Our university flight-test group studies a blended-wing-body airliner and needs a jet-powered, radio-controlled unmanned aircraft that records how this shape answers to test inputs.
Students will build, fly and repair it in a teaching workshop with small machines and hand tools.

1. One aircraft a year.
2. It is a 1:30 copy of an airliner of 99 m span, so it spans 3.3 m. The outer lines, with two outward-leaning fins and no tailplane, are supplied and fixed.
3. Dry mass 17.6 kg. With 3 litres of kerosene it must stay under 25 kg.
4. It uses our turbojet: 160 N thrust, 112 mm case, a foot 59 mm below the axis with four M4 threads, 9 mm deep, on 58 × 30 mm. The foot reaches 150 °C.
5. It flies at 20 to 50 m/s for six minutes and bears 6 g at full mass, with a factor of 1.5.
6. Pitch, roll and yaw can be excited separately, with at most 1° of lost motion at any control surface.
7. It measures airspeed, angle of attack and sideslip ahead of the air that the nose disturbs, and carries our data computer (136 × 92 × 44 mm, 880 g).
8. It uses a paved runway, and steers and brakes on it. During measurements no undercarriage may stand in the airflow.
9. No single failed battery or radio receiver may cost control of pitch, roll or yaw. Electrical equipment runs on 7.4 V.
10. The ground crew can stop the engine and cut the electric drives by hand, at least 0.5 m ahead of the intake, with all covers closed.
11. For the van, no packed piece is longer than 2.8 m or wider than 1.4 m. Rigging needs hex keys only.
12. Parts and outside work cost at most €9,000, without engine and measuring equipment.

---

**What 6 g does to a 3.3 m span**

I expect 20.1 kg dry, an estimate to be confirmed on the scales. Fuel adds 3 l × 0.8 = 2.4 kg, so take-off mass is about 22.5 kg. The supplied lines enclose about 2.0 m² of plan area. At 20 m/s the lift coefficient is then 221 N / (245 Pa × 2.0 m²) = 0.45.

At 9 g (6 g × 1.5) and 22 kg, elliptic lift puts about 365 N m into each wing root. The wing's own weight takes off at least 25 N m, so I design for 340 N m. This sizes the wing joint. The other load cases are 160 N of thrust, landing, and hinge moments at 50 m/s, where the dynamic pressure is 1,530 Pa.

**Where the aircraft comes apart, and other main choices**

| Question | Chosen | Alternative | Why it loses |
|---|---|---|---|
| Wing joint | Detachable wings on one carbon tube through the body | One-piece wing | 3.3 m exceeds the van limit |
| Joiner material | Carbon, 25 × 2 mm, 312 g | Aluminium 7075, same size | About 560 g, and 440 MPa is close to its yield |
| Skins | Formed ABS on plywood | Moulded sandwich | Stiffer, but adds lay-up hours to each of twelve skins, which need a tool either way; the cost aim decided, but the missed dry mass now overrules it |
| Undercarriage | Retracting legs | Launch trolley, belly landing | No steering or brakes after touchdown, and landings fall on 1.7 mm ABS |
| Roll control | Three elevons a side | One long elevon | Needs about 1.5 N m from one servo, whose failure takes all of that side's elevon control |

The joiner has a section modulus of 770 mm³: 340,000 / 770 = 440 MPa. It carries the moment from wing to wing, past the body frames. A 12 mm pin 487 mm ahead of it sets the incidence and takes the single M4 screw that holds each wing.

**Stiffness under a limp skin**

At the joiner's end I allow for 190 N m. Carbon caps of 15 × 2 mm lie about 52 mm apart on a 4 mm plywood web: 190,000 / 52 / 30 = 120 MPa. The caps' strain at 6 g puts about 1.3 MPa into the 1 mm ABS skin. Four stringers in each wing divide the skin into narrower panels, which I estimate buckle at 1.6 MPa. At 9 g the skin would see 1.3 × 1.5 = 1.95 MPa and buckle, so the sandwich skins that replace it must be sized for that load.

**Twelve surfaces**

Two elevators, two flaps, six elevons and two rudders each have a servo, with arm and horn of equal length. I take a hinge-moment coefficient of 0.25 at 25° and 50 m/s.

| Surface | Needed | Servo, continuous / peak |
|---|---|---|
| Elevator | 0.25 × 1,530 × 0.289 × 0.117² = 1.5 N m | 1.5 / 2.4 N m |
| Rudder, worst of the small servos | 0.6 N m | 0.6 / 0.9 N m |

Full throw at top speed is therefore for short inputs. The surfaces turn on 2 mm wires in bronze bushes and reamed eyes with 0.03 mm of play.

**Legs that fold and lock**

All three legs fold aft in the same retract unit, so one set of drawings serves them all. A 300 N screw actuator moves a slider, whose 30 mm link turns an 18 mm crank. At full force the least torque, with the leg up, is 300 × 0.018 = 5.4 N m; I count on 2.5 N m continuously. A leg end of about 0.4 kg at 0.2 m needs 0.8 N m. With the leg down the link stands about 5° from square to the slide, so only 8% of its force reaches the self-locking screw.

The main springs rise from 50 to 410 N over 15 mm, or 3.5 J a leg. The wheel brakes give 0.7 N m each: 2 × 0.7 / 0.038 = 37 N of braking.

**A 150 °C foot above plywood**

A printed saddle that carried the engine would soften. The engine therefore stands on four aluminium posts with 3 mm mica washers, and the saddle is only a fairing, with a felt-lined gap. Thrust acts 89 mm above the 6 mm bed: 160 × 89 / 58 / 2 = 123 N of push or pull in each post. The posts' spigots pass through the bed, so the screws clamp metal and don't crush wood.

**Clean air and a safe stop**

An 8 mm boom carries the vanes 307 and 320 mm ahead of the nose and the static holes about 500 mm ahead. Hoses and leads run inside it.

Two packs feed the control rail through diodes. With every servo stalled it draws 25.5 A, and each pack has a 30 A switch pole. Two receivers and two fused buses each serve six surfaces, crossed between left and right, so either half keeps pitch, roll and yaw. A third pack runs the engine, and a fourth the gear and data computer.

The switches and a hand fuel valve stand in an open well in the right flank. The tank lies 36 mm from the centre of gravity, so burning all the fuel shifts the balance by about 4 mm.

**Materials and processes for one aircraft**

| Pieces | Material | Process | What it asks of the shape |
|---|---|---|---|
| Body, wing and fin skins, nose cover, hatch | ABS, 1.7 and 1.0 mm | Formed over a tool, trimmed | Parting along the mould line, no undercuts |
| Frames, ribs, spars, decks | Plywood, 3, 4 and 6 mm | Laser cut | Flat pieces with slots and tenons |
| Control surfaces, doors, brackets | PA12 | Powder printed | Holes that let powder out of hollows |
| Fin and outer-wing leading edges | Spruce | Shaped strip | Straight runs |
| Hinge tongues | Phenolic laminate, 2 mm | Laser cut, reamed | Flat |
| Trunnions, fork, arms | Aluminium 7075-T6 | Milled | Profiles open to the cutter |
| Pistons; leg pins | Stainless 420; 42CrMo4 | Turned | Round, with drilled or milled details |

Printing needs no tools, which also serves the cost aim. Engine, servos, actuators, carbon sections, bearings, brakes, tyres and all electronics but the power board are bought.

**Building and opening it**

1. Slot keels, decks and frames together in a jig; add the gear.
2. Bond on the lower shell; fit doors, tank and electronics.
3. Bond on the upper shell; fit boom, fins, engine, wings and wheels.

Each control surface's servo leaves through the skin on its own cover, on a loop of lead 45 mm deep. The hatch opens with two latches, and the nose cover with six screws. The wing connectors mate as the wings slide on.

**Check against the brief**

| Need | Verdict |
|---|---|
| 1 One a year | Met; no process needs a larger batch. Workshop not shown: the lower shell is 1,594 × 760 mm, so its forming must be matched to the machines there or sent out |
| 2 Span, lines | Span met: 3,300 mm. The skins follow the supplied lines; horns, pushrods and a 9.5 mm high fairing on each wing stand outside them, which the group has yet to agree to |
| 3 Mass | Dry mass missed: 20.1 kg estimated, 14% over. Take-off limit met at about 22.5 kg; to be weighed |
| 4 Engine | Fit met: screws enter the threads by 8 mm. Bed temperature to be tested |
| 5 Speed, time, 6 g | Factor of 1.5 on 6 g missed by the wing skins; the rest to be tested. Thrust covers a drag coefficient of 0.052 at 50 m/s; six minutes allows 0.5 l/min; the joiner sees 450 MPa at 22.5 kg, which its maker must confirm or a bending test show; the ABS wing skins buckle short of 9 g and must change |
| 6 Separate inputs, play | Separate inputs met; play to be tested: about 0.5° expected from wire and pins, which leaves 0.5° for the servo gears, to be measured on samples before the full set is bought |
| 7 Air data, computer | Computer fits; airflow to be calibrated in flight |
| 8 Runway, clean flight | Legs fold behind doors: met. Steering and braking to be tested |
| 9 Single failure | Met by the layout; control on six surfaces to be tested. 7.4 V met: all four packs are 2S, and the data computer passes 5 V to the sensors |
| 10 Safe stop | Met: about 0.7 m ahead of the intake |
| 11 Van | Met: body with boom and fins 2,513 × 890 mm, wing 1,275 × 1,210 mm, joiner 1,393 mm; the wing screws take a hex key |
| 12 Cost | Not costed; tool-free printing and the common retract unit serve it, moulded skins will add to it. A priced parts list must come before release |

Weak spots that stay open, to be changed before release or cleared by tests:

- The plywood under the soft skins costs mass. To take out the 2.5 kg, moulded sandwich skins must replace the ABS and part of the plywood; a weight list by piece has to show that this is enough, and it costs money and lay-up hours.
- The main springs absorb 7 J together, a sink of √(2 × 7 / 22.5) = 0.8 m/s; buffers and tyres add a little. In the last 3 mm of travel the buffers raise the leg load above the 410 N that I design for, so a drop test must show what the gear and its decks bear. Harder landings reach the stops; if that overloads the gear, the legs need more spring travel.
- The centre of gravity lies 80 mm ahead of the main axles, so the nose axle, 978 mm ahead of them, carries 80 / 978 = 8% of the weight; at 50 mm it would carry only 5% and grip poorly. The arms trail the legs by 47 mm for this, as the folded tyres have only 18 mm free behind them and the legs can't move aft. Each tyre passes the rear edge of its bay with about 3.5 mm to spare. With the battery packs out, only about 22 mm of the 80 remain, so the tail still needs a trestle. Lift-off takes more elevator than at 50 mm, still to be worked out. With half the leg load as drag, the pistons slide up to a friction of 0.2, where arms of 17 mm would allow 0.3; the drop test must show that they do slide. At 410 N the same case puts 54 N m, or 550 MPa, into each 10 mm leg pin, so its 42CrMo4 is bought quenched and tempered.
- The control surfaces have no mass balance, as the spars 7 to 30 mm ahead of their hinges leave weights too short an arm; flutter must be checked by raising speed in steps. It could tear a surface off and bring the aircraft down on someone, so a vibration test on the ground must first show that servos and rods hold all twelve stiffly enough for 50 m/s, and the steps are flown only over ground kept clear of people.

The model below still has ABS skins. I hold back its release until they are changed.

design.py (build123d, millimetres) builds the pieces and their assembly, and ends with product, the parts list, where each made piece names the folder of its shop programs. Its other words: bodies: what moves as one, the first standing still; joins: how the copies of a body hold; joints: a tree, each at 0 in the pose drawn; stops: copies that meet at the end of a range; loops: pins that close a linkage; rolls: how it runs on the floor; springs: their two ends; cables: drawn only; order: each copy with the way it comes from, and how far; show: about six seconds of the product at work; along: threaded on before the wire is fixed; bends: pressed aside as the other moves; yearly: how many are made in a year; spec: the ratings, loads, sizes and flows of such a product; drives: what moves each axis; balances: it walks, flies, swims or balances. Part 1 of 5:

FILE: design.py
"""VELA 2 flight demonstrator: a 1:30 blended wing body with one turbojet. x runs aft from the nose, y to the right wing, z up."""
import functools
import itertools
import math
from bisect import bisect
from collections import namedtuple

from build123d import *

cached = functools.cache
UP, DOWN = 1, -1
RIGHT, LEFT = 1, -1
SIDES = (RIGHT, LEFT)
BOND, GLUE, SEAM = 0.15, 0.1, 0.5  # glue line under the skins and between plates; gap round covers

# ---------------------------------------------------------------- the lines of the aircraft
PARTING = 279  # height of the mould line; body and wing heights are measured from it
BODY_HALF, WING_ROOT, WING_TIP = 380, 380.5, 1650
BODY_END, TAIL_END = 1630, 1750  # end of the shells, trailing edge of the body
BODY_WALL, WING_WALL = 1.7, 1.0
LEADING_EDGE = [(0, 0), (50, 29), (100, 122), (150, 250), (235, 450), (380, 715), (500, 915), (640, 1102), (800, 1255), (1030, 1420), (1300, 1591), (1650, 1806)]  # y, x
BODY_ROWS = [  # x, deck on the centre line and at the wing root, belly on the centre line and at the wing root
    (0, 117, 88, 143, 122), (400, 115, 85, 140, 112), (700, 107, 79, 131, 95), (900, 99, 74, 124, 85), (1090, 88, 70, 117, 79),
    (1250, 73, 63, 106, 72), (1430, 44, 40, 80, 59), (1630, 7, 6, 40, 38), (1750, -18, -18, 20, 20)]
BODY_NOSE = ((118, 230), (262, 300))  # length over which deck and belly round off to the leading edge: centre line, wing root
WING_ROWS = [  # y, trailing edge x, its height, thickness in per cent
    (380, 1590, -6, 13), (560, 1587, -6, 12.5), (745, 1642, 1, 12), (930, 1714, 8, 11), (1280, 1819, 7, 10.5), (1650, 1922, 6, 10.5)]
BLEND_END = 760  # the body's section has become the wing's airfoil here
FIN_FOOT, FIN_LEAN = (343, 327), 12.5  # y and z of the fin's root at its leading edge
FIN_HEIGHT, FIN_DROP, FIN_THICK = 425, 61, 9  # above that point; fall of the root line; per cent
FIN_ROOT, FIN_TIP = (1434, 1749), (1803, 1975)  # leading and trailing edge x
TRAILING = 1.08  # half thickness of a trailing edge where two skins meet


def faired(xs, ys):
    """The natural cubic spline through the offsets, as a function."""
    h = [b - a for a, b in zip(xs, xs[1:])]
    diagonal, right, bend = [1.0], [0.0], [0.0] * len(xs)
    for i in range(1, len(h)):
        carry = h[i - 1] / diagonal[-1] if i > 1 else 0
        diagonal.append(2 * (h[i - 1] + h[i]) - carry * h[i - 1])
        right.append(6 * ((ys[i + 1] - ys[i]) / h[i] - (ys[i] - ys[i - 1]) / h[i - 1]) - carry * right[-1])
    for i in range(len(h) - 1, 0, -1):
        bend[i] = (right[i] - h[i] * bend[i + 1]) / diagonal[i]

    def curve(x):
        i = min(max(bisect(xs, x) - 1, 0), len(h) - 1)
        a, b = (xs[i + 1] - x) / h[i], (x - xs[i]) / h[i]
        return a * ys[i] + b * ys[i + 1] + ((a ** 3 - a) * bend[i] + (b ** 3 - b) * bend[i + 1]) * h[i] ** 2 / 6
    return curve


def mix(a, b, t):
    return a + (b - a) * t


def steps(a, b, count):
    return [mix(a, b, k / count) for k in range(count + 1)]


def columns(rows):
    first, *others = zip(*rows)
    return [faired(first, other) for other in others]


leading_edge, = columns([(-y, x) for y, x in LEADING_EDGE[:0:-1]] + LEADING_EDGE)
deck_mid, deck_root, belly_mid, belly_root = columns(BODY_ROWS)
trailing_edge, trailing_rise, wing_thickness = columns(WING_ROWS)


def airfoil(t):
    """Half thickness of the NACA four-digit section of thickness 1, at t of its chord."""
    return 5 * (0.2969 * math.sqrt(t) - 0.126 * t - 0.3516 * t ** 2 + 0.2843 * t ** 3 - 0.1036 * t ** 4)


def body_height(aft, y, side):
    """Height of deck or belly, so far aft of the leading edge."""
    x, out = leading_edge(y) + aft, (y / BODY_HALF) ** 2
    if side == UP:
        return mix(deck_mid(x), deck_root(x), out) * math.sqrt(1 - math.exp(-aft / mix(*BODY_NOSE[0], out)))
    return -mix(belly_mid(x), belly_root(x), out) * math.sqrt(math.tanh(aft / mix(*BODY_NOSE[1], out)))


def wing_height(aft, y, side):
    chord, root_chord = trailing_edge(y) - leading_edge(y), trailing_edge(BODY_HALF) - leading_edge(BODY_HALF)
    t, out = aft / chord, min(max((y - BODY_HALF) / (BLEND_END - BODY_HALF), 0), 1)
    root = body_height(t * root_chord, BODY_HALF, side) - body_height(root_chord, BODY_HALF, side) * t ** (4.5 if side == UP else 2.8)
    section = mix(root / root_chord * 100 / WING_ROWS[0][3], side * airfoil(t), out ** 3 * (10 - 15 * out + 6 * out ** 2))
    return section * chord * wing_thickness(y) / 100 + side * t / 2


def fin_front(y):
    return mix(FIN_ROOT[0], FIN_TIP[0], y / FIN_HEIGHT)


def fin_back(y):
    return mix(FIN_ROOT[1], FIN_TIP[1], (y + FIN_DROP) / (FIN_HEIGHT + FIN_DROP))


def fin_height(aft, y, side):
    chord = fin_back(y) - fin_front(y)
    return side * (airfoil(aft / chord) * chord * FIN_THICK / 100 + TRAILING * aft / chord)


class Panel:
    """A lifting surface in its own frame: x along the chord, y along the span, z from its mould line."""

    def __init__(self, front, height, wall, stations):
        self.front, self.height, self.wall, self.stations = front, height, wall, stations

    def point(self, s, y, side, depth=0.0):
        """The point s squared aft of the leading edge at station y, moved in by depth, and still at that station."""
        def outside(s, v):
            return self.front(v) + s * s, self.height(s * s, v, side if s >= 0 else -side)

        v = y
        for _ in range(12 if depth else 1):
            (x, z), (xs, zs), (xv, zv) = outside(s, v), outside(s + 1e-4, v), outside(s, v + 1e-3)
            normal = (-(zs - z) * 1e-3, (zs - z) * (xv - x) - (xs - x) * (zv - z), (xs - x) * 1e-3)
            inward = -side * depth / math.hypot(*normal)
            if abs(v - (v := y - inward * normal[1])) < 1e-3:
                break
        return x + inward * normal[0], z + inward * normal[2] if s else 0.0

    def z(self, x, y, side, depth=0.0):
        """Height of the surface that lies depth under the outside."""
        if not depth:
            return self.height(max(x - self.front(y), 0), y, side)
        low, high = 0.0, math.sqrt(max(x - self.front(y), 0) + 4 * abs(depth)) + 1
        for _ in range(19):
            s = (low + high) / 2
            low, high = (s, high) if self.point(s, y, side, depth)[0] < x else (low, s)
        return self.point(s, y, side, depth)[1]

    def curve(self, y, end, side, depth=0.0, count=32):
        """The section at station y, from the leading edge to x = end."""
        reach = math.sqrt(end - self.front(y))
        points = [self.point(s, y, side, depth) for s in steps(0, reach, count)]
        return Edge.make_spline([Vector(x, y, z) for x, z in points], parameters=list(range(count + 1)))

    def tangent(self, x, y, side, depth=0.0, toward=(1, 0)):
        """The place on that surface, with its z pointing out of the aircraft."""
        at = Vector(x, y, self.z(x, y, side, depth))
        along, across = (Vector(u, v, (self.z(x + u, y + v, side, depth) - self.z(x - u, y - v, side, depth)) / 2) for u, v in (toward, (-toward[1], toward[0])))
        return Plane(at, x_dir=along, z_dir=along.cross(across) * side).location

    def skin(self, side, end, stations=None):
        """One skin as a solid, lofted through its thin sections."""
        wires = []
        for y in stations or self.stations:
            outer, inner = (self.curve(y, end(y), side, depth) for depth in (0, self.wall))
            wires.append(Wire([outer, Edge.make_line(outer @ 1, inner @ 1), inner, Edge.make_line(inner @ 0, outer @ 0)]))
        return Solid.make_loft(wires)

    def room(self, face, depth, xs, ys):
        """What lies between the mould line and the surface that is depth under that skin."""
        wires = []
        for x in steps(*xs, 6):
            arch = Edge.make_spline([Vector(x, y, self.z(x, y, face, depth)) for y in steps(*ys, 8)], parameters=list(range(9)))
            wires.append(Wire([arch, *Wire.make_polygon([arch @ 1, (x, ys[1], 0), (x, ys[0], 0), arch @ 0], close=False).edges()]))
        return Solid.make_loft(wires)


HALF_STATIONS = (12, 25, 40, 56, 74, 95, 120, 150, 185, 225, 265, 305, 345, 385)
BODY = Panel(leading_edge, body_height, BODY_WALL, [-y for y in HALF_STATIONS[::-1]] + [0, *HALF_STATIONS])
WING = Panel(leading_edge, wing_height, WING_WALL, [*range(375, 800, 35), *range(850, 1700, 62)])
FIN = Panel(fin_front, fin_height, WING_WALL, steps(-FIN_DROP - 6, FIN_HEIGHT + 6, 6))
AIRFRAME = Pos(0, 0, PARTING)
FIN_PLACE = Pos(0, *FIN_FOOT) * Rot(90 - FIN_LEAN, 0, 0)  # the right fin: its own z points inboard


class Web:
    """An upright plate between the skins of a panel, on the line through origin; u runs along it from start to end."""
    bond = BOND

    def __init__(self, panel, origin, angle, start, end, thickness):
        self.panel, self.origin, self.thickness = panel, origin, thickness
        self.cos, self.sin = math.cos(math.radians(angle)), math.sin(math.radians(angle))
        self.start, self.end = self.clear_of_nose(start, end), self.clear_of_nose(end, start)
        self.place = Plane((*origin, 0), x_dir=(self.cos, self.sin, 0), z_dir=(self.sin, -self.cos, 0)).location

    def faces(self, u):
        return [(self.origin[0] + u * self.cos + w * self.sin, self.origin[1] + u * self.sin - w * self.cos) for w in (-self.thickness / 2, self.thickness / 2)]

    def clear_of_nose(self, u, other):
        while any(x < self.panel.front(y) + 4 + 4 * self.panel.wall for x, y in self.faces(u)):
            u += math.copysign(0.5, other - u)
        return u

    def edge(self, u, side):
        return side * min(side * self.panel.z(x, y, side, self.panel.wall + self.bond) for x, y in self.faces(u))

    def reach(self, y):
        """The u at which it crosses station y."""
        return (y - self.origin[1]) / self.sin

    def outline(self):
        count = min(max(round((self.end - self.start) / 9), 6), 44)
        stations = [mix(self.start, self.end, (1 - math.cos(t)) / 2) for t in steps(0, math.pi, count)]
        top, bottom = ([(u, self.edge(u, side)) for u in stations] for side in (UP, DOWN))
        with BuildSketch() as sketch:
            with BuildLine():
                Spline(*top)
                Line(top[-1], bottom[-1])
                Spline(*bottom)
                Line(bottom[0], top[0])
            make_face()
        return sketch.sketch

    def windows(self, spans, margin):
        """Lightening holes, which are the cable ways too."""
        with BuildSketch() as sketch:
            for a, b in spans:
                corners = [(u, self.edge(u, side) - side * margin) for u, side in ((a, DOWN), (b, DOWN), (b, UP), (a, UP))]
                add(rounded(corners, min(14, (corners[3][1] - corners[0][1]) / 3, (corners[2][1] - corners[1][1]) / 3, (b - a) / 3)))
        return sketch.sketch


class Batten(Web):
    """A web of even depth that follows one skin, between two points of the plan."""

    def __init__(self, panel, face, start, end, depth, thickness):
        super().__init__(panel, start, math.degrees(math.atan2(end[1] - start[1], end[0] - start[0])), 0, math.dist(start, end), thickness)
        self.face, self.depth = face, depth

    def edge(self, u, side):
        return super().edge(u, self.face) - self.face * self.depth * (side != self.face)


def rounded(corners, radius):
    with BuildSketch() as sketch:
        Polygon(*corners, align=None)
        fillet(sketch.vertices(), radius)
    return sketch.sketch


def oblong(x0, x1, y0, y1):
    with BuildSketch() as sketch:
        with Locations(((x0 + x1) / 2, (y0 + y1) / 2)):
            Rectangle(abs(x1 - x0), abs(y1 - y0))
    return sketch.sketch


def block(x0, x1, y0, y1, z0, z1):
    return Solid.make_box(abs(x1 - x0), abs(y1 - y0), abs(z1 - z0), Plane((min(x0, x1), min(y0, y1), min(z0, z1))))


def rod(diameter, start, end):
    way = Vector(end) - Vector(start)
    return Solid.make_cylinder(diameter / 2, way.length, Plane(start, z_dir=way))


def turned(profile):
    """A solid of revolution about z from its (radius, z) corners."""
    with BuildPart() as part:
        with BuildSketch(Plane.XZ):
            Polygon(*profile, align=None)
        revolve(axis=Axis.Z)
    return part.part


def handed(part, side):
    return part if side == RIGHT else mirror(part, Plane.XZ)


def local(place, point):
    return (place * Pos(*point)).position


def facing(point, way, toward=None):
    """A place at the point, with its z along that way."""
    return Plane(point, x_dir=toward, z_dir=way).location


# ---------------------------------------------------------------- control surfaces and their servos
THROW, SHROUD, PRINT_WALL = 25, 3, (0.9, 1.1)  # degrees each way; the skins end so far ahead of a hinge; wall of a surface, and of the wide elevator
WIRE, TONGUE, TONGUE_FOOT = 2, (2, 4), 24  # hinge wire; thickness of a hinge tongue and height of its tenon; greatest height of its foot
WIRE_GUIDE, HINGE_BUSH, RUNNING = (2.6, 4.2), (3, 2), 0.03  # the tube that leads the wire through a surface; a bush's outside and length; play of wire and pins, 0.5 degrees in all
SERVO_PLUG, PLUG_OUT, PLUG_GRIP = (12, 3, 8), 7, 0.04  # the keyed plug of a servo, how far it stands out of the case, and how tight it sits
ROD_LENGTH, CLEVIS_PIN, HORN = 50, 2, 2  # between the clevis pins; thickness of horns and servo arms
PLY, THICK_PLY, DECK_PLY = 3, 4, 6


class Servo:
    """Case sizes about the output axis z; the arm lies in z = 0 and the case below it."""
    neck, lug, lug_at = 5, 1.5, -13

    def __init__(self, name, length, width, height, output, arm, holes):
        self.name, self.width, self.height, self.arm = name, width, height, arm
        self.ends = (output - length, output)
        self.holes = [(x, y) for x in (self.ends[0] - 4, self.ends[1] + 4) for y in holes]
        self.bottom = -self.neck - height
        self.lead = (self.ends[0] - PLUG_OUT, 0, self.bottom + 5.5)  # the back of its plug


STANDARD = Servo("Standard", 40, 20, 38, 10, 31, (-5, 5))  # standard case 40 x 20 x 38, holes 48 x 10
SLIM = Servo("Wing", 30, 10, 35, 7, 17, (0,))  # wing servo case 30 x 10 x 35
LOW = Servo("Tip", 30, 10, 35, 7, 13, (0,))  # the same with a short arm


class Hinge:
    """A straight hinge line of a panel, with the spar that stands ahead of it."""

    def __init__(self, panel, root, tip, z, back, rise, setback):
        self.panel, self.root, self.tip, self.z, self.back, self.rise, self.setback = panel, root, tip, z, back, rise, setback
        self.sweep = math.atan2(tip[0] - root[0], tip[1] - root[1])
        self.along = Vector(math.sin(self.sweep), math.cos(self.sweep), 0)

    def share(self, y):
        return (y - self.root[1]) / (self.tip[1] - self.root[1])

    def x(self, y):
        return mix(self.root[0], self.tip[0], self.share(y))

    def spar_x(self, y):
        return self.x(y) - mix(*self.setback, self.share(y)) / self.along.Y

    def spar_front(self, y):
        return self.spar_x(y) - PLY / 2 * math.hypot(1, self.spar_x(1) - self.spar_x(0))

    def skin_end(self, y):
        return self.x(y) - SHROUD / self.along.Y

    def place(self, y, side=DOWN):
        """On the hinge at station y: x aft, y toward that side, z along the hinge."""
        return facing((self.x(y), y, self.z), self.along * -side, (self.along.Y, -self.along.X, 0))

    def radius(self, y):
        return min(side * (self.panel.z(self.x(y), y, side) - self.z) for side in (UP, DOWN)) - self.panel.wall - 0.7

    def section(self, y, wall=0.0):
        """A round nose on the hinge and two flanks to the trailing edge."""
        radius, chord, rise = self.radius(y), (self.back(y) - self.x(y)) * self.along.Y, self.rise(y) - self.z
        reach, tilt = math.hypot(chord, rise), math.atan2(rise, chord)
        turn = math.acos((radius - 0.5) / reach)
        short = 1 - (wall + 0.1) / (radius - 0.5) if wall else 1
        spot = lambda u, v: Vector(self.x(y) + u / self.along.Y, y, self.z + v)
        nose = [spot((radius - wall) * math.cos(t), (radius - wall) * math.sin(t)) for t in steps(tilt + turn, 2 * math.pi + tilt - turn, 10)]
        tail = [spot(chord * short, rise * short + way * 0.5) for way in (DOWN, UP)]
        return Wire([Edge.make_spline(nose, parameters=list(range(11))), *Wire.make_polygon([nose[-1], *tail, nose[0]], close=False).edges()])

    def spar(self, y0, y1):
        run = (self.spar_x(y1) - self.spar_x(y0), y1 - y0)
        return Web(self.panel, (self.spar_x(y0), y0), math.degrees(math.atan2(run[1], run[0])), 0, math.hypot(*run), PLY)

    def spar_face(self, place, way, z=0):
        """Where the spar's rear (1) or front (-1) face, with its glue line, crosses the x axis of that place at z."""
        face = Plane(place.inverse() * self.spar(self.root[1], self.tip[1]).place * Pos(0, 0, way * (PLY / 2 + GLUE)))
        return face.origin.X - (z - face.origin.Z) * face.z_dir.Z / face.z_dir.X


WING_HINGE = Hinge(WING, (1464, 383), (1879, WING_TIP), 0, trailing_edge, trailing_rise, (30, 8))
FIN_HINGE = Hinge(FIN, (1678, -15), (1942, FIN_HEIGHT), 0, fin_back, lambda y: 0, (14, 7))
TAIL_HINGE = Hinge(BODY, (BODY_END + SHROUD, 0), (BODY_END + SHROUD, BODY_HALF), -16, lambda y: TAIL_END, lambda y: -19, (24, 24))


KNUCKLE_GAP, BARREL_GAP = 2, 0.6  # from a tongue's middle, and from a barrel's end, to the surface
POST, COVER_RIM, COVER_SCREW = 6, 8.5, 5.5  # a servo cover: depth of its posts; from the servo's case to its edge and to its screws


class Surface:
    """A control surface from span[0] to span[1], and the parallelogram of arm, rod and horn that moves it."""

    def __init__(self, name, hinge, span, knuckles, horn, side, servo, drop, barrels=(), hatch=DOWN):
        self.name, self.hinge, self.span, self.knuckles, self.side, self.servo, self.drop = name, hinge, span, knuckles, side, servo, drop
        self.barrels, self.hatch = barrels, hatch  # stations of the hinges that show through the skins; the skin that the servo comes out of
        self.horn = hinge.place(horn, side)
        self.reach = math.sqrt(ROD_LENGTH ** 2 - drop ** 2)
        self.servo_place = self.horn * Pos(-self.reach, drop, 0)
        self.swing = servo.arm * math.tan(math.radians(THROW)) + 4
        self.cover = (servo.ends[0] - COVER_RIM, servo.ends[1] + COVER_RIM, servo.bottom - COVER_RIM, 3.5)  # x and z about the servo

    def openings(self, face):
        """Notch for the horn, slot for the servo arm and opening for the servo cover in that skin."""
        spans = [(self.reach - self.swing - 0.5, self.reach + self.swing + 0.5, -4, 4)] * (face == self.side)
        if face == self.hatch:
            spans.append([limit + way * SEAM for limit, way in zip(self.cover, (-1, 1, -1, 1))])
        elif face == self.side:
            spans.append((-self.swing, self.swing, -4, 4))
        corners = lambda x0, x1, z0, z1: [tuple(local(self.servo_place, (x, 0, z)))[:2] for x, z in ((x0, z0), (x1, z0), (x1, z1), (x0, z1))[::-self.side]]
        return [rounded(corners(*span), 2) for span in spans]

    def layer(self, *bounds):
        """What lies between two surfaces (face, depth) round the servo, in the servo's frame."""
        def height(x, z, face, depth):
            at = local(self.servo_place, (x, 0, z))
            return self.side * (self.hinge.panel.z(at.X, at.Y, face, depth) - at.Z)
        sections = []
        for z in steps(self.cover[2] - 7, 8, 3):
            first, second = (Edge.make_spline([Vector(x, height(x, z, *bound), z) for x in steps(self.cover[0] - 7, self.reach - 4, 5)], parameters=list(range(6))) for bound in bounds)
            sections.append(Wire([first, Edge.make_line(first @ 1, second @ 1), second, Edge.make_line(second @ 0, first @ 0)]))
        return Solid.make_loft(sections)

    def bushes(self):
        """One beside each knuckle, on the side of the tip."""
        gaps = {**{y: KNUCKLE_GAP for y in self.knuckles}, **{y: BARRELS[y] / 2 + BARREL_GAP for y in self.barrels}}
        return [self.hinge.place(y) * Pos(0, 0, gap) for y, gap in gaps.items()]

    def cover_screws(self):
        """On the outside of the cover, in the servo's frame: one behind each post, and one past the bottom of the case."""
        (x0, x1), z = self.servo.ends, self.servo.lug_at - POST - 4
        spots = [local(self.servo_place, (x, 0, z)) for x, z in ((x0 - COVER_SCREW, z), (x1 + COVER_SCREW, z), ((x0 + x1) / 2, self.servo.bottom - COVER_SCREW))]
        return [self.servo_place.inverse() * self.hinge.panel.tangent(at.X, at.Y, self.hatch) for at in spots]


ELEVATOR = Surface("elevator", TAIL_HINGE, (1, 290), (35, 255), 150, DOWN, STANDARD, 9)
FLAP = Surface("flap", WING_HINGE, (385, 559), (405, 515), 478, DOWN, STANDARD, 5)
INNER_ELEVON = Surface("inner elevon", WING_HINGE, (562, 929), (620, 890), 790, DOWN, SLIM, 2)
MIDDLE_ELEVON = Surface("middle elevon", WING_HINGE, (931, 1279), (), 1115, DOWN, SLIM, 0, (1047, 1200))
OUTER_ELEVON = Surface("outer elevon", WING_HINGE, (1281, WING_TIP), (1300,), 1382, UP, LOW, 2, (1405, 1540))
RUDDER = Surface("rudder", FIN_HINGE, (-12, FIN_HEIGHT), (8, 85, 332), 40, UP, SLIM, 1, hatch=UP)
WING_SURFACES = (FLAP, INNER_ELEVON, MIDDLE_ELEVON, OUTER_ELEVON)
BARRELS, BARREL_TENON = {1047: 56, 1200: 36, 1405: 24, 1540: 48}, 10  # station: length; width of their tenons
RUDDER_NEST = Rot(45, 0, 0)  # the rudder lies across the corners of the printer's room


def barrel_radius(y):
    return WING_HINGE.radius(y) + 1.3


def bush_seat():
    return rod(HINGE_BUSH[0] + 0.2, (0, 0, -0.3), (0, 0, HINGE_BUSH[1] + 0.1))


@cached
def make_hinge_barrel(y):
    """A hinge knuckle flush with the skins, with a foot and a tenon in the rear spar. The bushes are bonded with the wire in them, which lines them up."""
    half, low = BARRELS[y] / 2, WING_HINGE.radius(y) - 0.3
    foot = [(WING_HINGE.spar_face(WING_HINGE.place(y), 1, z), z) for z in (-half, half)]
    with BuildPart() as barrel:
        Cylinder(barrel_radius(y), 2 * half)
        with BuildSketch(Plane.XZ):
            Polygon(foot[0], (0, -half), (0, half), foot[1], align=None)
        extrude(amount=low, both=True)
        add(block(-tongue_size(WING_HINGE, y)[0] - PLY + 0.2, 0, -TONGUE[1] / 2, TONGUE[1] / 2, -BARREL_TENON / 2, BARREL_TENON / 2))
        Cylinder(WIRE_GUIDE[0] / 2, 2 * half, mode=Mode.SUBTRACT)
        add(bush_seat().moved(Pos(0, 0, half) * Rot(180, 0, 0)), mode=Mode.SUBTRACT)
    return barrel.part


def control_surface(surface):
    hinge, (y0, y1), arm = surface.hinge, surface.span, surface.servo.arm
    base = hinge.radius(surface.horn.position.Y) - 0.5
    axis = [Vector(hinge.x(y), y, hinge.z) for y in (y0 - 10, y1 + 10)]

    def barrel_gaps(more):
        return [block(-40, barrel_radius(y) + more, -40, 40, -BARRELS[y] / 2 - more, BARRELS[y] / 2 + more).moved(hinge.place(y)) for y in surface.barrels]
    with BuildPart() as room:
        add(Solid.make_loft([hinge.section(y, PRINT_WALL[surface is ELEVATOR]) for y in steps(y0 + 1.6, y1 - 1.6, 4)]))
        add([block(-40, 4, -40, 40, -7, 7).moved(hinge.place(y)) for y in surface.knuckles] + barrel_gaps(2), mode=Mode.SUBTRACT)
        add(block(-40, 0.6 * arm, -40, 40, -3, 3).moved(surface.horn), mode=Mode.SUBTRACT)
        add(rod(WIRE_GUIDE[1], *axis), mode=Mode.SUBTRACT)
    with BuildPart() as part:
        add(Solid.make_loft([hinge.section(y) for y in steps(y0, y1, 4)]))
        add(room.part, mode=Mode.SUBTRACT)
        add([block(-40, 9, -40, 40, -KNUCKLE_GAP, KNUCKLE_GAP).moved(hinge.place(y)) for y in surface.knuckles] + barrel_gaps(BARREL_GAP), mode=Mode.SUBTRACT)
        with BuildSketch(Plane(surface.horn)):
            add(rounded([(-2.6, base - 2), (0.58 * arm, base * 0.55), (2, arm + 2.8), (-2.6, arm + 2.8)], 1.2))
            with Locations((0, arm)):
                Circle(3.2)
                Circle(HINGE_BUSH[0] / 2 + 0.1, mode=Mode.SUBTRACT)
        extrude(amount=HORN / 2, both=True)
        add(rod(WIRE_GUIDE[0], *axis), mode=Mode.SUBTRACT)
        add([bush_seat().moved(at) for at in surface.bushes()], mode=Mode.SUBTRACT)
        drain = hinge.x(y0) + hinge.radius(y0) + 2
        add(rod(0.7 * hinge.radius(y0), (drain, y0 - 1, hinge.z), (drain, y0 + 3, hinge.z)), mode=Mode.SUBTRACT)  # lets the powder out
    return part.part


@cached
def make_surface(surface, side):
    return handed(control_surface(surface), side)


@cached
def make_rudder(side):
    left = handed(control_surface(RUDDER).moved(RUDDER_NEST), LEFT)
    return handed(left, -side)


@cached
def make_servo_cover(surface, side):
    """Lies flush in the skin; the servo is screwed to its posts and comes out with it."""
    servo, face, out, (x0, x1, z0, z1) = surface.servo, surface.hatch, surface.hatch * surface.side, surface.cover
    with BuildPart() as posts:
        for end, way in zip(servo.ends, (-1, 1)):
            add([block(end + way * 0.25, end + way * 7, out * (1 - servo.width / 2), out * 60, servo.lug_at - POST, servo.lug_at),
                 block(end + way * 0.25, end + way * 1.75, out * 3, out * 60, servo.bottom, servo.lug_at)])
        add([rod(1.7, (x, y, servo.lug_at - POST), (x, y, 0)) for x, y in servo.holes], mode=Mode.SUBTRACT)
        add(surface.layer((face, 0.5), (-face, 0)), mode=Mode.INTERSECT)
    with BuildPart() as cover:
        with BuildSketch(Plane.XZ):
            add(rounded([(x0, z0), (x1, z0), (x1, z1), (x0, z1)], 1.6))
            if face == surface.side:
                add(oblong(-surface.swing, x1, -4, z1), mode=Mode.SUBTRACT)
        extrude(amount=60, both=True)
        add(surface.layer((face, 0), (face, surface.hinge.panel.wall + BOND - 0.02)), mode=Mode.INTERSECT)
        add(posts.part)
        add([rod(2.5, (0, 0, -2.2), (0, 0, 1)).moved(at) for at in surface.cover_screws()], mode=Mode.SUBTRACT)
    return handed(cover.part, side)


@cached
def make_servo_frame(surface, side):
    """Bonded to the spar and the skin, in wings and fins to both skins; takes the screws of the servo cover."""
    servo, face, out, depth = surface.servo, surface.hatch, surface.hatch * surface.side, surface.hinge.panel.wall + BOND
    x0, x1, z0, z1 = servo.ends[0] - 2.2, servo.ends[1] + 2.2, servo.bottom - 2.2, servo.lug_at - POST - 0.5
    spar = [(surface.hinge.spar_face(surface.servo_place, -1, z), z) for z in (z0 - 11, z1)]
    wall, deep = (3, servo.width / 2 + 1) if surface.hinge.panel is BODY else (2, 60)  # in the deep body a floor closes it in place of the far skin
    height = (-out * (deep + wall), out * 60)
    with BuildPart() as ledge:
        add(block(x0 - 10, x1 + 10, -60, 60, z0 - 10, z1))
        add(surface.layer((face, 0), (face, depth + 2.2)), mode=Mode.INTERSECT)
    with BuildPart() as frame:
        add([block(x0 - 5, x1 + wall, *height, z0 - wall, z1), block(x1, surface.reach, *height, z1 - wall * 1.5, z1)])
        add([ledge.part, *(rod(6.4, (0, 0, -8.5), (0, 0, 0)).moved(at) for at in surface.cover_screws())])
        add(block(servo.lead[0] - 1.5, x0, -out * 2, out * 61, servo.lead[2] - 4.5, servo.lead[2] + 4.5), mode=Mode.SUBTRACT)  # way of the plug
        add([block(x0, x1, -out * deep, out * 61, z0, 0), *(rod(1.7, (0, 0, -9), (0, 0, 1)).moved(at) for at in surface.cover_screws())], mode=Mode.SUBTRACT)
        with BuildSketch(Plane.XZ):
            Polygon((x0 - 11, z0 - 11), *spar, (x0 - 11, z1), align=None)
        extrude(amount=60, both=True, mode=Mode.INTERSECT)
        add(surface.layer((face, depth), (-face, depth)), mode=Mode.INTERSECT)
    return handed(frame.part, side)


def tongue_size(hinge, y):
    """From the hinge to the spar, and half the height of the foot."""
    return round(-hinge.spar_face(hinge.place(y), 1), 2), min(TONGUE_FOOT / 2, round(hinge.radius(y), 1))


TONGUES = list(dict.fromkeys(tongue_size(surface.hinge, y) for surface in (ELEVATOR, *WING_SURFACES, RUDDER) for y in surface.knuckles))


@cached
def make_hinge_tongue(reach, half):
    """Stands on the spar, with a tenon through it."""
    with BuildPart() as tongue:
        with BuildSketch():
            Polygon((-reach, -half), (1.5 - reach, -half), (0, -2.4), (0, 2.4), (1.5 - reach, half), (-reach, half), align=None)
            add(oblong(-reach - PLY, 0, -TONGUE[1] / 2, TONGUE[1] / 2))
            Circle(3.1)
            Circle((WIRE + RUNNING) / 2, mode=Mode.SUBTRACT)
        extrude(amount=TONGUE[0] / 2, both=True)
    return tongue.part


def tongue_slots(web, surfaces, sides=(RIGHT,)):
    """Where the tenons of hinge tongues and barrels pass the spar."""
    with BuildSketch() as sketch:
        for surface in surfaces:
            hinge = surface.hinge
            for y in (*surface.knuckles, *surface.barrels):
                at = local(hinge.place(y), (-tongue_size(hinge, y)[0] - GLUE - PLY / 2, 0, 0))
                with Locations(*[((at.X - web.origin[0]) * web.cos + (side * at.Y - web.origin[1]) * web.sin, hinge.z) for side in sides]):
                    Rectangle((BARREL_TENON if y in surface.barrels else TONGUE[0]) + 0.3, TONGUE[1] + 0.2)
    return sketch.sketch


WING_WIRE, FIN_WIRE, WIRE_POINT = (382, WING_TIP - 0.5), (-11, FIN_HEIGHT - 1), 0.5  # stations between which the hinge wires run; chamfer of their ends


@cached
def make_wire(length):
    with BuildPart() as wire:
        Cylinder(WIRE / 2, length, align=(Align.CENTER, Align.CENTER, Align.MIN))
        chamfer(wire.edges().filter_by(GeomType.CIRCLE), WIRE_POINT)
    return wire.part


def wire_length(hinge, span):
    return math.floor((span[1] - span[0]) / hinge.along.Y)


@cached
def make_servo_case(servo):
    (x0, x1), half = servo.ends, servo.width / 2
    with BuildPart() as case:
        add(block(x0, x1, -half, half, -servo.neck - servo.height, -servo.neck))
        fillet(case.edges().filter_by(Axis.Z), 1.2)
        add(block(x0 - 7, x1 + 7, -half + 1.5, half - 1.5, servo.lug_at, servo.lug_at + servo.lug))
        add(rod(9, (0, 0, -servo.neck), (0, 0, -3.6)))
        add([rod(2.5, (x, y, -20), (x, y, 0)) for x, y in servo.holes] + [rod(5.1, (0, 0, -12), (0, 0, 0))], mode=Mode.SUBTRACT)
        add(make_servo_plug(PLUG_GRIP).moved(Pos(*servo.lead)), mode=Mode.SUBTRACT)
    return case.part


@cached
def make_servo_plug(less=0.0):
    """Three pins at 2.54; two bevelled edges key it."""
    length, thick, width = SERVO_PLUG
    with BuildPart() as plug:
        Box(length, thick - less, width, align=(Align.MIN, Align.CENTER, Align.CENTER))
        chamfer(plug.edges().filter_by(Axis.X).group_by(Axis.Z)[-1], 0.8)
    return plug.part


@cached
def make_servo_arm(length):
    """The splined output shaft with its arm along x."""
    with BuildPart() as arm:
        with BuildSketch():
            Polygon((0, -3.6), (length, -2.3), (length, 2.3), (0, 3.6), align=None)
            with Locations((length, 0)):
                Circle(2.4)
                Circle((CLEVIS_PIN + RUNNING) / 2, mode=Mode.SUBTRACT)
        extrude(amount=HORN / 2, both=True)
        add([rod(8, (0, 0, -3.5), (0, 0, 1.4)), rod(5, (0, 0, -11.9), (0, 0, 0))])
    return arm.part


@cached
def make_pushrod(length):
    """An M3 rod with a clevis at each end; the pins lie along z."""
    with BuildPart() as pushrod:
        with BuildSketch():
            with Locations((4, 0), (length - 4, 0)):
                SlotOverall(12.6, 4.6)
        extrude(amount=3, both=True)
        add(rod(3, (8, 0, 0), (length - 8, 0, 0)))
        with Locations((0, 0, 0), (length, 0, 0)):
            Box(16, 10, HORN + 0.4, mode=Mode.SUBTRACT)
            Cylinder(CLEVIS_PIN / 2, 10, mode=Mode.SUBTRACT)
    return pushrod.part


FAIRING = (26, 7.5, 9.5, 9)  # length ahead of the servo, half width, height, length behind it
FAIRING_SEAT = WING.tangent(*tuple(OUTER_ELEVON.servo_place.position)[:2], UP, 0, (WING_HINGE.along.Y, -WING_HINGE.along.X))


@cached
def make_rod_fairing():
    length, half, height, behind = FAIRING

    def hood(wall, end):
        arches = []
        for x in steps(-length + 2.5 * wall, end, 7):
            full = math.sqrt(1 - (min(x, 0) / (length + 1.5)) ** 2)
            over = local(FAIRING_SEAT, (x, 0, 0))
            sole = WING.z(over.X, over.Y, UP) - over.Z + GLUE - 0.2 * wall
            arch = Edge.make_spline([Vector(x, (half * full - wall) * math.cos(t), (height * full - wall) * math.sin(t) + sole) for t in steps(0, math.pi, 8)], parameters=list(range(9)))
            arches.append(Wire([arch, Edge.make_line(arch @ 1, arch @ 0)]))
        return Solid.make_loft(arches)
    with BuildPart() as fairing:
        add(hood(0, behind))
        add(hood(1, behind + 1), mode=Mode.SUBTRACT)
    return fairing.part


# ---------------------------------------------------------------- outer wings
# The wing is sized for 6 g at 22 kg, times 1.5. At 9 g the joiner bears 340 N m (440 MPa), and the spar 190 N m where the joiner ends (120 MPa in its caps).
# At 6 g the caps let the upper skin see 1.3 MPa; between its stringers it buckles at 1.6 MPa or more.
JOINER_X, JOINER, SLEEVE, JOINER_END = 1345, (25, 2), (27, 0.9), 697  # tubes: diameter, wall
WING_SCREW, WING_VENT = (858, 399), (1275, 680)  # the two holes in the upper skin
WING_PIN, PIN_FLANGE, PIN_END, WING_SCREW_SEAT = 12, (22, 2), 410, 10  # the pin sets the incidence and takes the wing's screw
PLUG_X, PLUG, PLUG_NOSE, PLUG_SUNK = 1380, (10, 24, 14), (6.8, 20.8, 5.6), 0.3  # root connector; both halves lie sunk in their ribs, which meet first
WING_RIBS = {540: 1382, 694: 1440, 860: 1505, 1007: 1553, 1250: 1652, 1480: None}  # station: x of its cable hole
JOINER_RIB, ROOT_INSIDE = 694, WING_ROOT + DECK_PLY + GLUE  # the thick rib that hands the joiner's load to the spar
MAIN_SPAR, SPAR_PLY, SPAR_TENON = ((1150, 383), (1721, 1476)), 4, 40  # the web between the caps, and the height of its tenon in the root rib
SPAR_CAP, SPAR_CAP_END = (15, 2), 1400  # carbon strip, unbroken along both edges of the web
STRINGER_LINES = [(UP, (980, 388), (1253, 703)), (UP, (1236, 388), (1531, 1013)), (UP, (1321, 388), (1581, 1013)), (DOWN, (1278, 388), (1520, 1013))]  # skin, from, to
STRINGER_DEPTH, RIB_TENON = 7, 4  # the stringers are bonded to a skin and let into the ribs; each rib has a tenon of that height in the rear spar
SEAM_TAPE, WING_TAPE, BODY_TAPE = 0.5, ((388, 1004), 5.5), ((248, 374), 5)  # each tape: its stations, and how far aft of the leading edge it reaches
DROOP_START, DROOP_BACK, DROOP, DROOP_AHEAD = 1009, (26, 14), 7, 5  # the drooped nose: first station, depth into the wing, fall, reach


def main_spar_x(y):
    (x0, y0), (x1, y1) = MAIN_SPAR
    return mix(x0, x1, (y - y0) / (y1 - y0))


def droop_back(y):
    return mix(leading_edge(DROOP_START) + DROOP_BACK[0], leading_edge(WING_TIP) + DROOP_BACK[1], (y - DROOP_START) / (WING_TIP - DROOP_START))


def wing_skin_plan(side):
    with BuildSketch() as plan:
        Polygon((600, WING_ROOT), (WING_HINGE.skin_end(WING_ROOT), WING_ROOT), (WING_HINGE.skin_end(WING_TIP), WING_TIP), (droop_back(WING_TIP), WING_TIP),
                (droop_back(DROOP_START), DROOP_START), (600, DROOP_START), align=None)
        add([opening for surface in WING_SURFACES for opening in surface.openings(side)], mode=Mode.SUBTRACT)
        if side == UP:
            for at, diameter in ((WING_SCREW, 8), (WING_VENT, 6)):
                with Locations(at):
                    Circle(diameter / 2, mode=Mode.SUBTRACT)
        for y, length in BARRELS.items():
            with Locations((WING_HINGE.x(y), y)):
                RectangleRounded(2 * barrel_radius(y) + 1, length + 2, 1.8, rotation=-math.degrees(WING_HINGE.sweep), mode=Mode.SUBTRACT)
    return plan.sketch


def wing_skin_end(y):
    return WING_HINGE.x(y) + 12


def trimmed(skin, plan, side, rim=0.09):
    with BuildPart() as part:
        add(skin)
        extrude(plan.moved(Pos(0, 0, side * rim)), amount=170, dir=(0, 0, side), mode=Mode.INTERSECT)
    return part.part


@cached
def make_wing_skin(face, side):
    return trimmed(WING.skin(face, wing_skin_end), wing_skin_plan(face), face) if side == RIGHT else handed(make_wing_skin(face, RIGHT), LEFT)


def rib_web(y, thickness=PLY):
    slant = thickness / 2
    front = droop_back(y + slant) + GLUE if y > DROOP_START else leading_edge(y)
    return Web(WING, (0, y), 0, front, WING_HINGE.spar_front(y - slant) - GLUE, thickness)


WING_ROOT_RIB = rib_web(WING_ROOT + DECK_PLY / 2, DECK_PLY)
WING_TIP_RIB = rib_web(WING_TIP - PLY / 2)
WING_REAR_SPAR = WING_HINGE.spar(WING_ROOT + 0.6, WING_TIP - 0.6)
SPAR_ANGLE = math.atan2(MAIN_SPAR[1][1] - MAIN_SPAR[0][1], MAIN_SPAR[1][0] - MAIN_SPAR[0][0])
CAP_HALF = SPAR_CAP[0] / 2 / math.sin(SPAR_ANGLE)  # along the chord
SADDLED_RIBS = [y for y in WING_RIBS if y < MAIN_SPAR[1][1]]
STRINGERS = [Batten(WING, *line, STRINGER_DEPTH, PLY) for line in STRINGER_LINES]


def rib_ply(y):
    return DECK_PLY if y == JOINER_RIB else PLY


def slot_width(web, crossing, own):
    """Of the slot for one plate in another, where a rib and that web cross."""
    return (crossing + own * web.cos) / web.sin + 2 * GLUE


def cap_edges(y, face):
    """Front and rear corner of a spar cap's outer face at that station."""
    return [Vector(x, y, WING.z(x, y, face, WING_WALL + BOND)) for x in (main_spar_x(y) - CAP_HALF, main_spar_x(y) + CAP_HALF)]


def under_cap(x, y, face):
    front, rear = cap_edges(y, face)
    return mix(front.Z, rear.Z, (x - front.X) / (2 * CAP_HALF)) - face * (SPAR_CAP[1] + GLUE)


class CappedWeb(Web):
    def edge(self, u, side):
        return side * min(side * under_cap(x, y, side) for x, y in self.faces(u))


WING_MAIN_SPAR = Web(WING, MAIN_SPAR[0], math.degrees(SPAR_ANGLE), 0, math.dist(*MAIN_SPAR), SPAR_PLY)
SPAR_SKEW = SPAR_PLY / 2 / math.tan(SPAR_ANGLE) + GLUE  # from the middle of a square end to the station that its corner reaches


def notch_floor(y):
    """Ribs and web are halved into each other; the caps close the joint."""
    return sum(WING.z(main_spar_x(y), y, side) for side in (UP, DOWN)) / 2


def rib_tenon(web):
    return oblong(web.end - 1, 2 * WING_HINGE.spar_x(web.origin[1] + web.thickness / 2) - WING_HINGE.spar_front(web.origin[1] + web.thickness / 2), -RIB_TENON / 2, RIB_TENON / 2)


def root_holes():
    with BuildSketch() as sketch:
        for x, diameter in ((JOINER_X, SLEEVE[0]), (WING_SCREW[0], WING_PIN)):
            with Locations((x, 0)):
                Circle(diameter / 2 + GLUE)
        with Locations((PLUG_X, 0)):
            Rectangle(PLUG[0] + 0.2, PLUG[1] + 0.2)
    return sketch.sketch


@cached
def make_wing_root_rib():
    with BuildPart() as rib:
        with BuildSketch():
            add([WING_ROOT_RIB.outline(), rib_tenon(WING_ROOT_RIB)])
            add([root_holes(), WING_ROOT_RIB.windows([(765, 832), (884, 998), (1013, 1130), (1170, 1235), (1250, 1314)], 13)], mode=Mode.SUBTRACT)
            with Locations((main_spar_x(WING_ROOT_RIB.origin[1]), 0)):
                Rectangle(slot_width(WING_MAIN_SPAR, SPAR_PLY, DECK_PLY), SPAR_TENON + 2 * GLUE, mode=Mode.SUBTRACT)
        extrude(amount=DECK_PLY / 2, both=True)
    return rib.part


def stringers_at(y):
    """The stringers that cross that rib, each with the x where it does."""
    return [(stringer, stringer.origin[0] + stringer.reach(y) * stringer.cos) for stringer in STRINGERS if stringer.reach(y) < stringer.end]


@cached
def make_wing_rib(y):
    ply, spar, cable = rib_ply(y), main_spar_x(y), WING_RIBS[y]
    web, faces = rib_web(y, ply), (y - ply / 2, y + ply / 2)
    with BuildPart() as rib:
        with BuildSketch():
            add([web.outline(), rib_tenon(web)])
            if y in SADDLED_RIBS:
                half, wide = (slot_width(WING_MAIN_SPAR, width, ply) / 2 for width in (SPAR_PLY, SPAR_CAP[0]))
                add(oblong(spar - half, spar + half, -80, notch_floor(y) + GLUE), mode=Mode.SUBTRACT)
                for face in (UP, DOWN):
                    front, rear = ((x, face * min(face * under_cap(x, v, face) for v in faces)) for x in (spar - wide, spar + wide))
                    Polygon(*[front, rear, (rear[0], face * 80), (front[0], face * 80)][::face], align=None, mode=Mode.SUBTRACT)
            for stringer, x in stringers_at(y):
                half, face = slot_width(stringer, PLY, ply) / 2, stringer.face
                floor = face * min(face * stringer.edge(stringer.reach(y) + way * ply, -face) for way in SIDES) - face * GLUE
                add(oblong(x - half, x + half, floor, face * 80), mode=Mode.SUBTRACT)
            if cable:
                with Locations((cable, 0)):
                    SlotOverall(20, 12, mode=Mode.SUBTRACT)
            if y < JOINER_END:
                with Locations((JOINER_X, 0)):
                    Circle(SLEEVE[0] / 2 + GLUE, mode=Mode.SUBTRACT)
                post = stringers_at(y)[0][1]
                add(web.windows([(web.start + 28, post - 11), (post + 11, spar - 20)], 9), mode=Mode.SUBTRACT)
            elif y < 900:
                add(web.windows([(web.start + 30, spar - 18)], 9), mode=Mode.SUBTRACT)
        extrude(amount=ply / 2, both=True)
    return rib.part


@cached
def make_plain_rib(web):
    with BuildPart() as rib:
        extrude(web.outline(), amount=web.thickness / 2, both=True)
    return rib.part


@cached
def make_wing_main_spar():
    whole = WING_MAIN_SPAR
    tenon, root, step = (whole.reach(y) + SPAR_SKEW for y in (WING_ROOT + GLUE, ROOT_INSIDE, SPAR_CAP_END + GLUE))
    capped, bare = (kind(WING, whole.origin, math.degrees(SPAR_ANGLE), *span, SPAR_PLY) for kind, span in ((CappedWeb, (root, step + 1)), (Web, (step, whole.end))))
    with BuildPart() as spar:
        with BuildSketch():
            add([capped.outline(), bare.outline(), oblong(tenon, root + 1, -SPAR_TENON / 2, SPAR_TENON / 2)])
            for y in SADDLED_RIBS:
                u, half = whole.reach(y), slot_width(whole, rib_ply(y), SPAR_PLY) / 2
                add(oblong(u - half, u + half, notch_floor(y), 80), mode=Mode.SUBTRACT)
            with Locations(*[(u, (capped.edge(u, UP) + capped.edge(u, DOWN)) / 2) for u in (50, 120)]):
                Circle(22, mode=Mode.SUBTRACT)
        extrude(amount=SPAR_PLY / 2, both=True)
    return spar.part


@cached
def make_spar_cap(face, side):
    """A straight strip, sprung into the curve of the skin."""
    inward, wires = Vector(0, 0, -face * SPAR_CAP[1]), []
    for y in steps(ROOT_INSIDE, SPAR_CAP_END, 32):
        front, rear = cap_edges(y, face)
        wires.append(Wire.make_polygon([front, rear, rear + inward, front + inward]))
    with BuildPart() as cap:
        add(Solid.make_loft(wires))
    return handed(cap.part, side)


@cached
def make_seam_tape(panel, span, aft, side):
    """Laid up in the lower skin's leading edge, it stands as a lip that locates the upper skin and laps the seam."""
    wires = []
    for y in steps(*span, round((span[1] - span[0]) / 25)):
        outer, inner = ([panel.curve(y, panel.front(y) + aft, face, panel.wall + depth, 8) for face in (UP, DOWN)] for depth in (BOND, BOND + SEAM_TAPE))
        wires.append(Wire([outer[0], Edge.make_line(outer[0] @ 1, inner[0] @ 1), inner[0], inner[1], Edge.make_line(inner[1] @ 1, outer[1] @ 1), outer[1]]))
    with BuildPart() as tape:
        add(Solid.make_loft(wires))
    return handed(tape.part, side)


def wing_pin_profile():
    """Along z from the inner face of the body's root rib."""
    r, end = WING_PIN / 2, PIN_END - ROOT_FACE
    return [(r - 1, end), (r, end - 2), (r, 0), (PIN_FLANGE[0] / 2, 0), (PIN_FLANGE[0] / 2, -PIN_FLANGE[1])]


@cached
def make_wing_pin():
    outline, z = wing_pin_profile(), WING_SCREW[1] - ROOT_FACE
    with BuildPart() as pin:
        add(turned([(0, outline[0][1]), *outline, (0, outline[-1][1])]))
        add(rod(4, (-WING_PIN, 0, z), (WING_PIN, 0, z)), mode=Mode.SUBTRACT)  # M4
    return pin.part


@cached
def make_pin_socket(side):
    """Takes the wing pin behind the root rib; its chimney leads screw and key down from the upper skin."""
    x, y = WING_SCREW
    with BuildPart() as flange:
        add([rod(11, (x, y, WING_SCREW_SEAT + 2), (x, y, 80)), rod(22, (0, 0, -1.8), (0, 0, 3)).moved(WING.tangent(x, y, UP, WING_WALL + BOND))])
        add(WING.room(UP, WING_WALL + GLUE, (x - 14, x + 14), (y - 14, y + 14)), mode=Mode.INTERSECT)
    with BuildPart() as socket:
        add([rod(WING_PIN + 6, (x, ROOT_INSIDE, 0), (x, PIN_END + 1, 0)), rod(WING_PIN + 20, (x, ROOT_INSIDE, 0), (x, ROOT_INSIDE + 2.5, 0))])
        add([rod(11, (x, y, -11), (x, y, WING_SCREW_SEAT + 2)), flange.part])
        add([rod(WING_PIN + 0.2, (x, WING_ROOT, 0), (x, PIN_END + 2, 0)), rod(4.5, (x, y, -12), (x, y, 80)), rod(8, (x, y, WING_SCREW_SEAT), (x, y, 81))], mode=Mode.SUBTRACT)
    return handed(socket.part, side)


@cached
def make_rear_spar(web, surfaces):
    with BuildPart() as spar:
        with BuildSketch():
            add(web.outline())
            add(tongue_slots(web, surfaces), mode=Mode.SUBTRACT)
            for y, ply in [(WING_ROOT_RIB.origin[1], DECK_PLY), *((y, rib_ply(y)) for y in WING_RIBS)] * (web is WING_REAR_SPAR):
                with Locations((web.reach(y), 0)):
                    Rectangle(slot_width(web, ply, PLY), RIB_TENON + 2 * GLUE, mode=Mode.SUBTRACT)
        extrude(amount=PLY / 2, both=True)
    return spar.part


@cached
def make_tube(diameter, wall, length):
    with BuildPart() as tube:
        with BuildSketch():
            Circle(diameter / 2)
            Circle(diameter / 2 - wall, mode=Mode.SUBTRACT)
        extrude(amount=length)
    return tube.part


@cached
def make_sleeve_cap():
    with BuildPart() as cap:
        Cylinder(SLEEVE[0] / 2 + 4, PLY)
    return cap.part


class NoseStrip:
    """A solid leading edge ahead of the line back(y), in its own frame: x along it, z forward, y across its thickness."""

    def __init__(self, panel, back, span, mitres, droop=0, ahead=0):
        self.panel, self.back, self.span, self.mitres, self.droop, self.ahead = panel, back, span, mitres, droop, ahead
        run = Vector(back(span[1]) - back(span[0]), span[1] - span[0], 0)
        self.length, self.along = run.length, run.normalized()
        self.place = facing((back(span[0]) - GLUE / self.along.Y, span[0], 0), (-self.along.Y, self.along.X, 0), self.along)

    def profile(self, x, count=14):
        """(y, z) round the nose at x, from the lower skin's side to the upper's."""
        ends = []
        for y in self.span:
            depth = self.back(y) - self.panel.front(y)
            half, nose = self.panel.z(self.back(y), y, UP), (depth + self.ahead) * self.along.Y
            shape = [(s * s, self.panel.height(depth * s * s, y, UP) / half) for s in steps(0, 1, count)]
            upper = [(-self.droop + (half + self.droop) * h ** 1.1 if self.droop else half * h, nose * (1 - t)) for t, h in shape]
            lower = [(-self.droop - 0.45 * half * h if self.droop else -half * h, nose * (1 - t)) for t, h in shape]
            ends.append(lower[:0:-1] + upper)
        return [(-mix(a[0], b[0], x / self.length), mix(a[1], b[1], x / self.length)) for a, b in zip(*ends)]

    def solid(self, overhang=30):
        wires = []
        for x in (-overhang, self.length + overhang):
            points = [Vector(x, y, z) for y, z in self.profile(x)]
            wires.append(Wire([Edge.make_spline(points, parameters=list(range(len(points)))), Edge.make_line(points[-1], points[0])]))
        with BuildPart() as strip:
            add(Solid.make_loft(wires, ruled=True))
            for x, mitre, keep in ((0, self.mitres[0], Keep.TOP), (self.length, self.mitres[1], Keep.BOTTOM)):
                split(bisect_by=Plane((x, 0, 0), z_dir=(1, 0, math.tan(math.radians(mitre)))), keep=keep)
        return strip.part


DROOP_SWEEP = math.degrees(math.atan2(droop_back(WING_TIP) - droop_back(DROOP_START), WING_TIP - DROOP_START))
DROOP_NOSE = NoseStrip(WING, droop_back, (DROOP_START + 0.3, WING_TIP), (DROOP_SWEEP, DROOP_SWEEP), DROOP, DROOP_AHEAD)


@cached
def make_droop_nose(side):
    return handed(DROOP_NOSE.solid(), side)


# ---------------------------------------------------------------- fins
FIN_STRIP = (25, 14)  # depth of the solid leading edge at root and tip
FIN_RAKE = math.degrees(math.atan2(FIN_DROP, FIN_ROOT[1] - FIN_ROOT[0]))
FIN_BASE = Pos(FIN_ROOT[0], 0, 0) * Rot(0, 0, -FIN_RAKE)  # x along the root line, y along the rods

FIN_RODS, FIN_ROD, FIN_ROD_IN, FIN_ROD_OUT = (100, 165), (10, 1), 92, 52  # along the root; tube; length in the fin and in the body
FIN_SCREW_DOWN, FIN_ROD_HOLE = 32, 4.5  # a set screw passes the near wall of each rod, so far under the root, and clamps the far wall
FIN_LEAD, FIN_MID_RIB, RUDDER_GAP = 132, 86, 2.5  # cable hole along the root; height of the rib that holds the rods


def fin_strip_back(y):
    return fin_front(y) + mix(*FIN_STRIP, y / FIN_HEIGHT)


def fin_root_y(x):
    return -(x - FIN_ROOT[0]) * math.tan(math.radians(FIN_RAKE))


FIN_STRIP_FOOT = fin_root_y(fin_strip_back(-4))
FIN_STRIP_SWEEP = math.degrees(math.atan2(fin_strip_back(FIN_HEIGHT) - fin_strip_back(0), FIN_HEIGHT))
FIN_NOSE = NoseStrip(FIN, fin_strip_back, (FIN_STRIP_FOOT + 0.1, FIN_HEIGHT), (FIN_STRIP_SWEEP - FIN_RAKE, FIN_STRIP_SWEEP))


def fin_skin_plan(face):
    shelf = RUDDER.span[0] - RUDDER_GAP
    with BuildSketch() as plan:
        Polygon((fin_strip_back(FIN_STRIP_FOOT), FIN_STRIP_FOOT), (FIN_ROOT[1], -FIN_DROP), (fin_back(shelf), shelf), (FIN_HINGE.skin_end(shelf), shelf),
                (FIN_HINGE.skin_end(FIN_HEIGHT), FIN_HEIGHT), (fin_strip_back(FIN_HEIGHT), FIN_HEIGHT), align=None)
        if face == RUDDER.side:
            add(RUDDER.openings(face), mode=Mode.SUBTRACT)
    return plan.sketch


def fin_skin_end(y):
    return fin_back(y) + 6


@cached
def make_fin_skin(face, side):
    return handed(trimmed(FIN.skin(face, fin_skin_end), fin_skin_plan(face), face, -2), side)


@cached
def make_fin_nose():
    return FIN_NOSE.solid()


def fin_rib_web(height, thickness, end=None):
    """A rib along the root line, so far up the rods, from the nose strip to the spar."""
    at, cos = local(FIN_BASE, (0, height, 0)), math.cos(math.radians(FIN_RAKE))
    whole = Web(FIN, (at.X, at.Y), -FIN_RAKE, 0, 300, thickness)
    start = next(u for u in steps(0, 200, 4000) if all(x > fin_strip_back(y) + 0.12 for x, y in whole.faces(u)))
    end = end or next(u for u in steps(320, 120, 4000) if all(x < FIN_HINGE.spar_front(y) - 0.12 for x, y in whole.faces(u)))
    return Web(FIN, whole.origin, -FIN_RAKE, start, end, thickness)


FIN_ROOT_RIB = fin_rib_web(DECK_PLY / 2, DECK_PLY, 295)
FIN_ROD_RIB = fin_rib_web(FIN_MID_RIB, DECK_PLY)
FIN_UPPER_RIB = fin_rib_web(300, PLY)
FIN_TIP_RIB = Web(FIN, (0, FIN_HEIGHT - PLY / 2), 0, fin_strip_back(FIN_HEIGHT) + GLUE, FIN_HINGE.spar_front(FIN_HEIGHT - PLY) - GLUE, PLY)
FIN_SPAR = FIN_HINGE.spar(-34, FIN_HEIGHT - 1)
FIN_SHELF = Web(FIN, (0, RUDDER.span[0] - RUDDER_GAP - PLY / 2), 0, FIN_HINGE.spar_x(RUDDER.span[0] - RUDDER_GAP) + PLY / 2 / FIN_HINGE.along.Y + GLUE, 1755, PLY)


@cached
def make_fin_rib(web):
    with BuildPart() as rib:
        with BuildSketch():
            add(web.outline())
            with Locations(*[(u, 0) for u in (*FIN_RODS, FIN_LEAD)]):
                Circle(FIN_ROD[0] / 2 + GLUE, mode=Mode.SUBTRACT)
        extrude(amount=web.thickness / 2, both=True)
    return rib.part


def fin_point(u, v, w=0):
    """A point along the right fin's root line (u), up its rods (v) and inboard of its plane (w), in the body's frame."""
    return local(AIRFRAME.inverse() * FIN_PLACE * FIN_BASE, (u, v, w))


FIN_OUTBOARD = local(FIN_BASE.inverse() * Rot(FIN_LEAN - 90, 0, 0), (0, 1, 0)) - FIN_BASE.inverse().position  # the aircraft's y, as the fin's root sees it
FIN_SCREW_WAY = Vector(math.hypot(FIN_OUTBOARD.X, FIN_OUTBOARD.Z), 0, FIN_OUTBOARD.Y)  # and as a rod sees it


@cached
def make_fin_rod():
    middle = Vector(0, 0, FIN_ROD_OUT - FIN_SCREW_DOWN)
    with BuildPart() as tube:
        add(make_tube(*FIN_ROD, FIN_ROD_IN + FIN_ROD_OUT))
        add(rod(FIN_ROD_HOLE, middle, middle + FIN_SCREW_WAY * FIN_ROD[0]), mode=Mode.SUBTRACT)
    return tube.part


@cached
def make_fin_foot(side):
    """The thin plinth between the fin's root and the deck."""
    length, sections = math.hypot(FIN_ROOT[1] - FIN_ROOT[0], FIN_DROP), []
    for t in steps(0, math.pi, 16):
        u = mix(-2, length + 1, (1 - math.cos(t)) / 2)
        at = local(FIN_BASE, (min(max(u, 0), length), 0, 0))
        half = FIN.z(at.X, at.Y, UP) + 1.4
        top = [fin_point(u, -GLUE, w) for w in (half, -half)]
        sole = [Vector(p.X, p.Y, BODY.z(p.X, p.Y, UP) + 0.3) for p in top]
        sections.append(Wire.make_polygon([*top, *sole[::-1]]))
    with BuildPart() as foot:
        add(Solid.make_loft(sections))
        add([rod(FIN_ROD[0] + 0.3, fin_point(u, -20), fin_point(u, 5)) for u in (*FIN_RODS, FIN_LEAD)], mode=Mode.SUBTRACT)
    return handed(foot.part, side)


# ---------------------------------------------------------------- landing gear
TYRE, TYRE_WIDTH, HUB, WHEEL_OFFSET = 76, 24, 45, 14.5  # the offset: from the wheel's middle to the leg
NOSE_PIVOT, MAIN_PIVOT = (146, 0, 225), (1077, 260, 232)
NOSE_AXLE, MAIN_AXLE = (0, 0, TYRE / 2 - NOSE_PIVOT[2]), (47, 0, TYRE / 2 - MAIN_PIVOT[2])  # from the pivot; the main wheels trail, to load the nose wheel
# The retract unit, about its pivot. Its link stands 5 degrees short of square to the slide when the leg is down, which locks it
CRANK, LINK, TRACK = 18, 30, 29.9
SLIDE_DOWN, SLIDE_UP = CRANK - math.sqrt(LINK ** 2 - TRACK ** 2), -math.sqrt(LINK ** 2 - (TRACK - CRANK) ** 2)
INNER, PLATE, FLANGE, BUSH, PIVOT_PIN, LINK_PIN, LINK_THICK = 26, 3, 0.8, 8, 6, 4, 4
BED_X, BED_Z, DOWNSTAND = (-34, 55), (36.5, 43), (47, 20)
BED_BOLTS, BED_SCREWS = (-27, 40), [(x, y) for x in (-16, 28) for y in (-7, 7)]
TILLER_RELIEF = (27, 14)  # the side plates are cut back to this corner, clear of the tiller and link of the folded nose leg
TRUNNION, TRUNNION_FOOT, LEG_SEAT, LEG_PIN_TOP, LEG_SCREW = INNER - 2 * FLANGE - 0.2, -26, 10, -6, -17
KEEPER, KEEPER_AT = 3, (-4.8, -16)  # the cross pin that runs in the groove of the nose leg's pin
STEERING_BUSH, THRUST_BUSH, THRUST_FLANGE = 8, 7.5, (15, 1)  # lengths of the two ISO 3547 bushes in which that pin turns
BRACKET_SCREWS, SLIDER_LENGTH = [(y, -22) for y in (-7.5, 7.5)], 30
TIGHT = 0.02  # seats of m6 dowels are reamed so much under size


Coil = namedtuple("Coil", "outer wire coils free hand", defaults=["right"])  # nested springs are wound against each other, so that their coils can't mesh
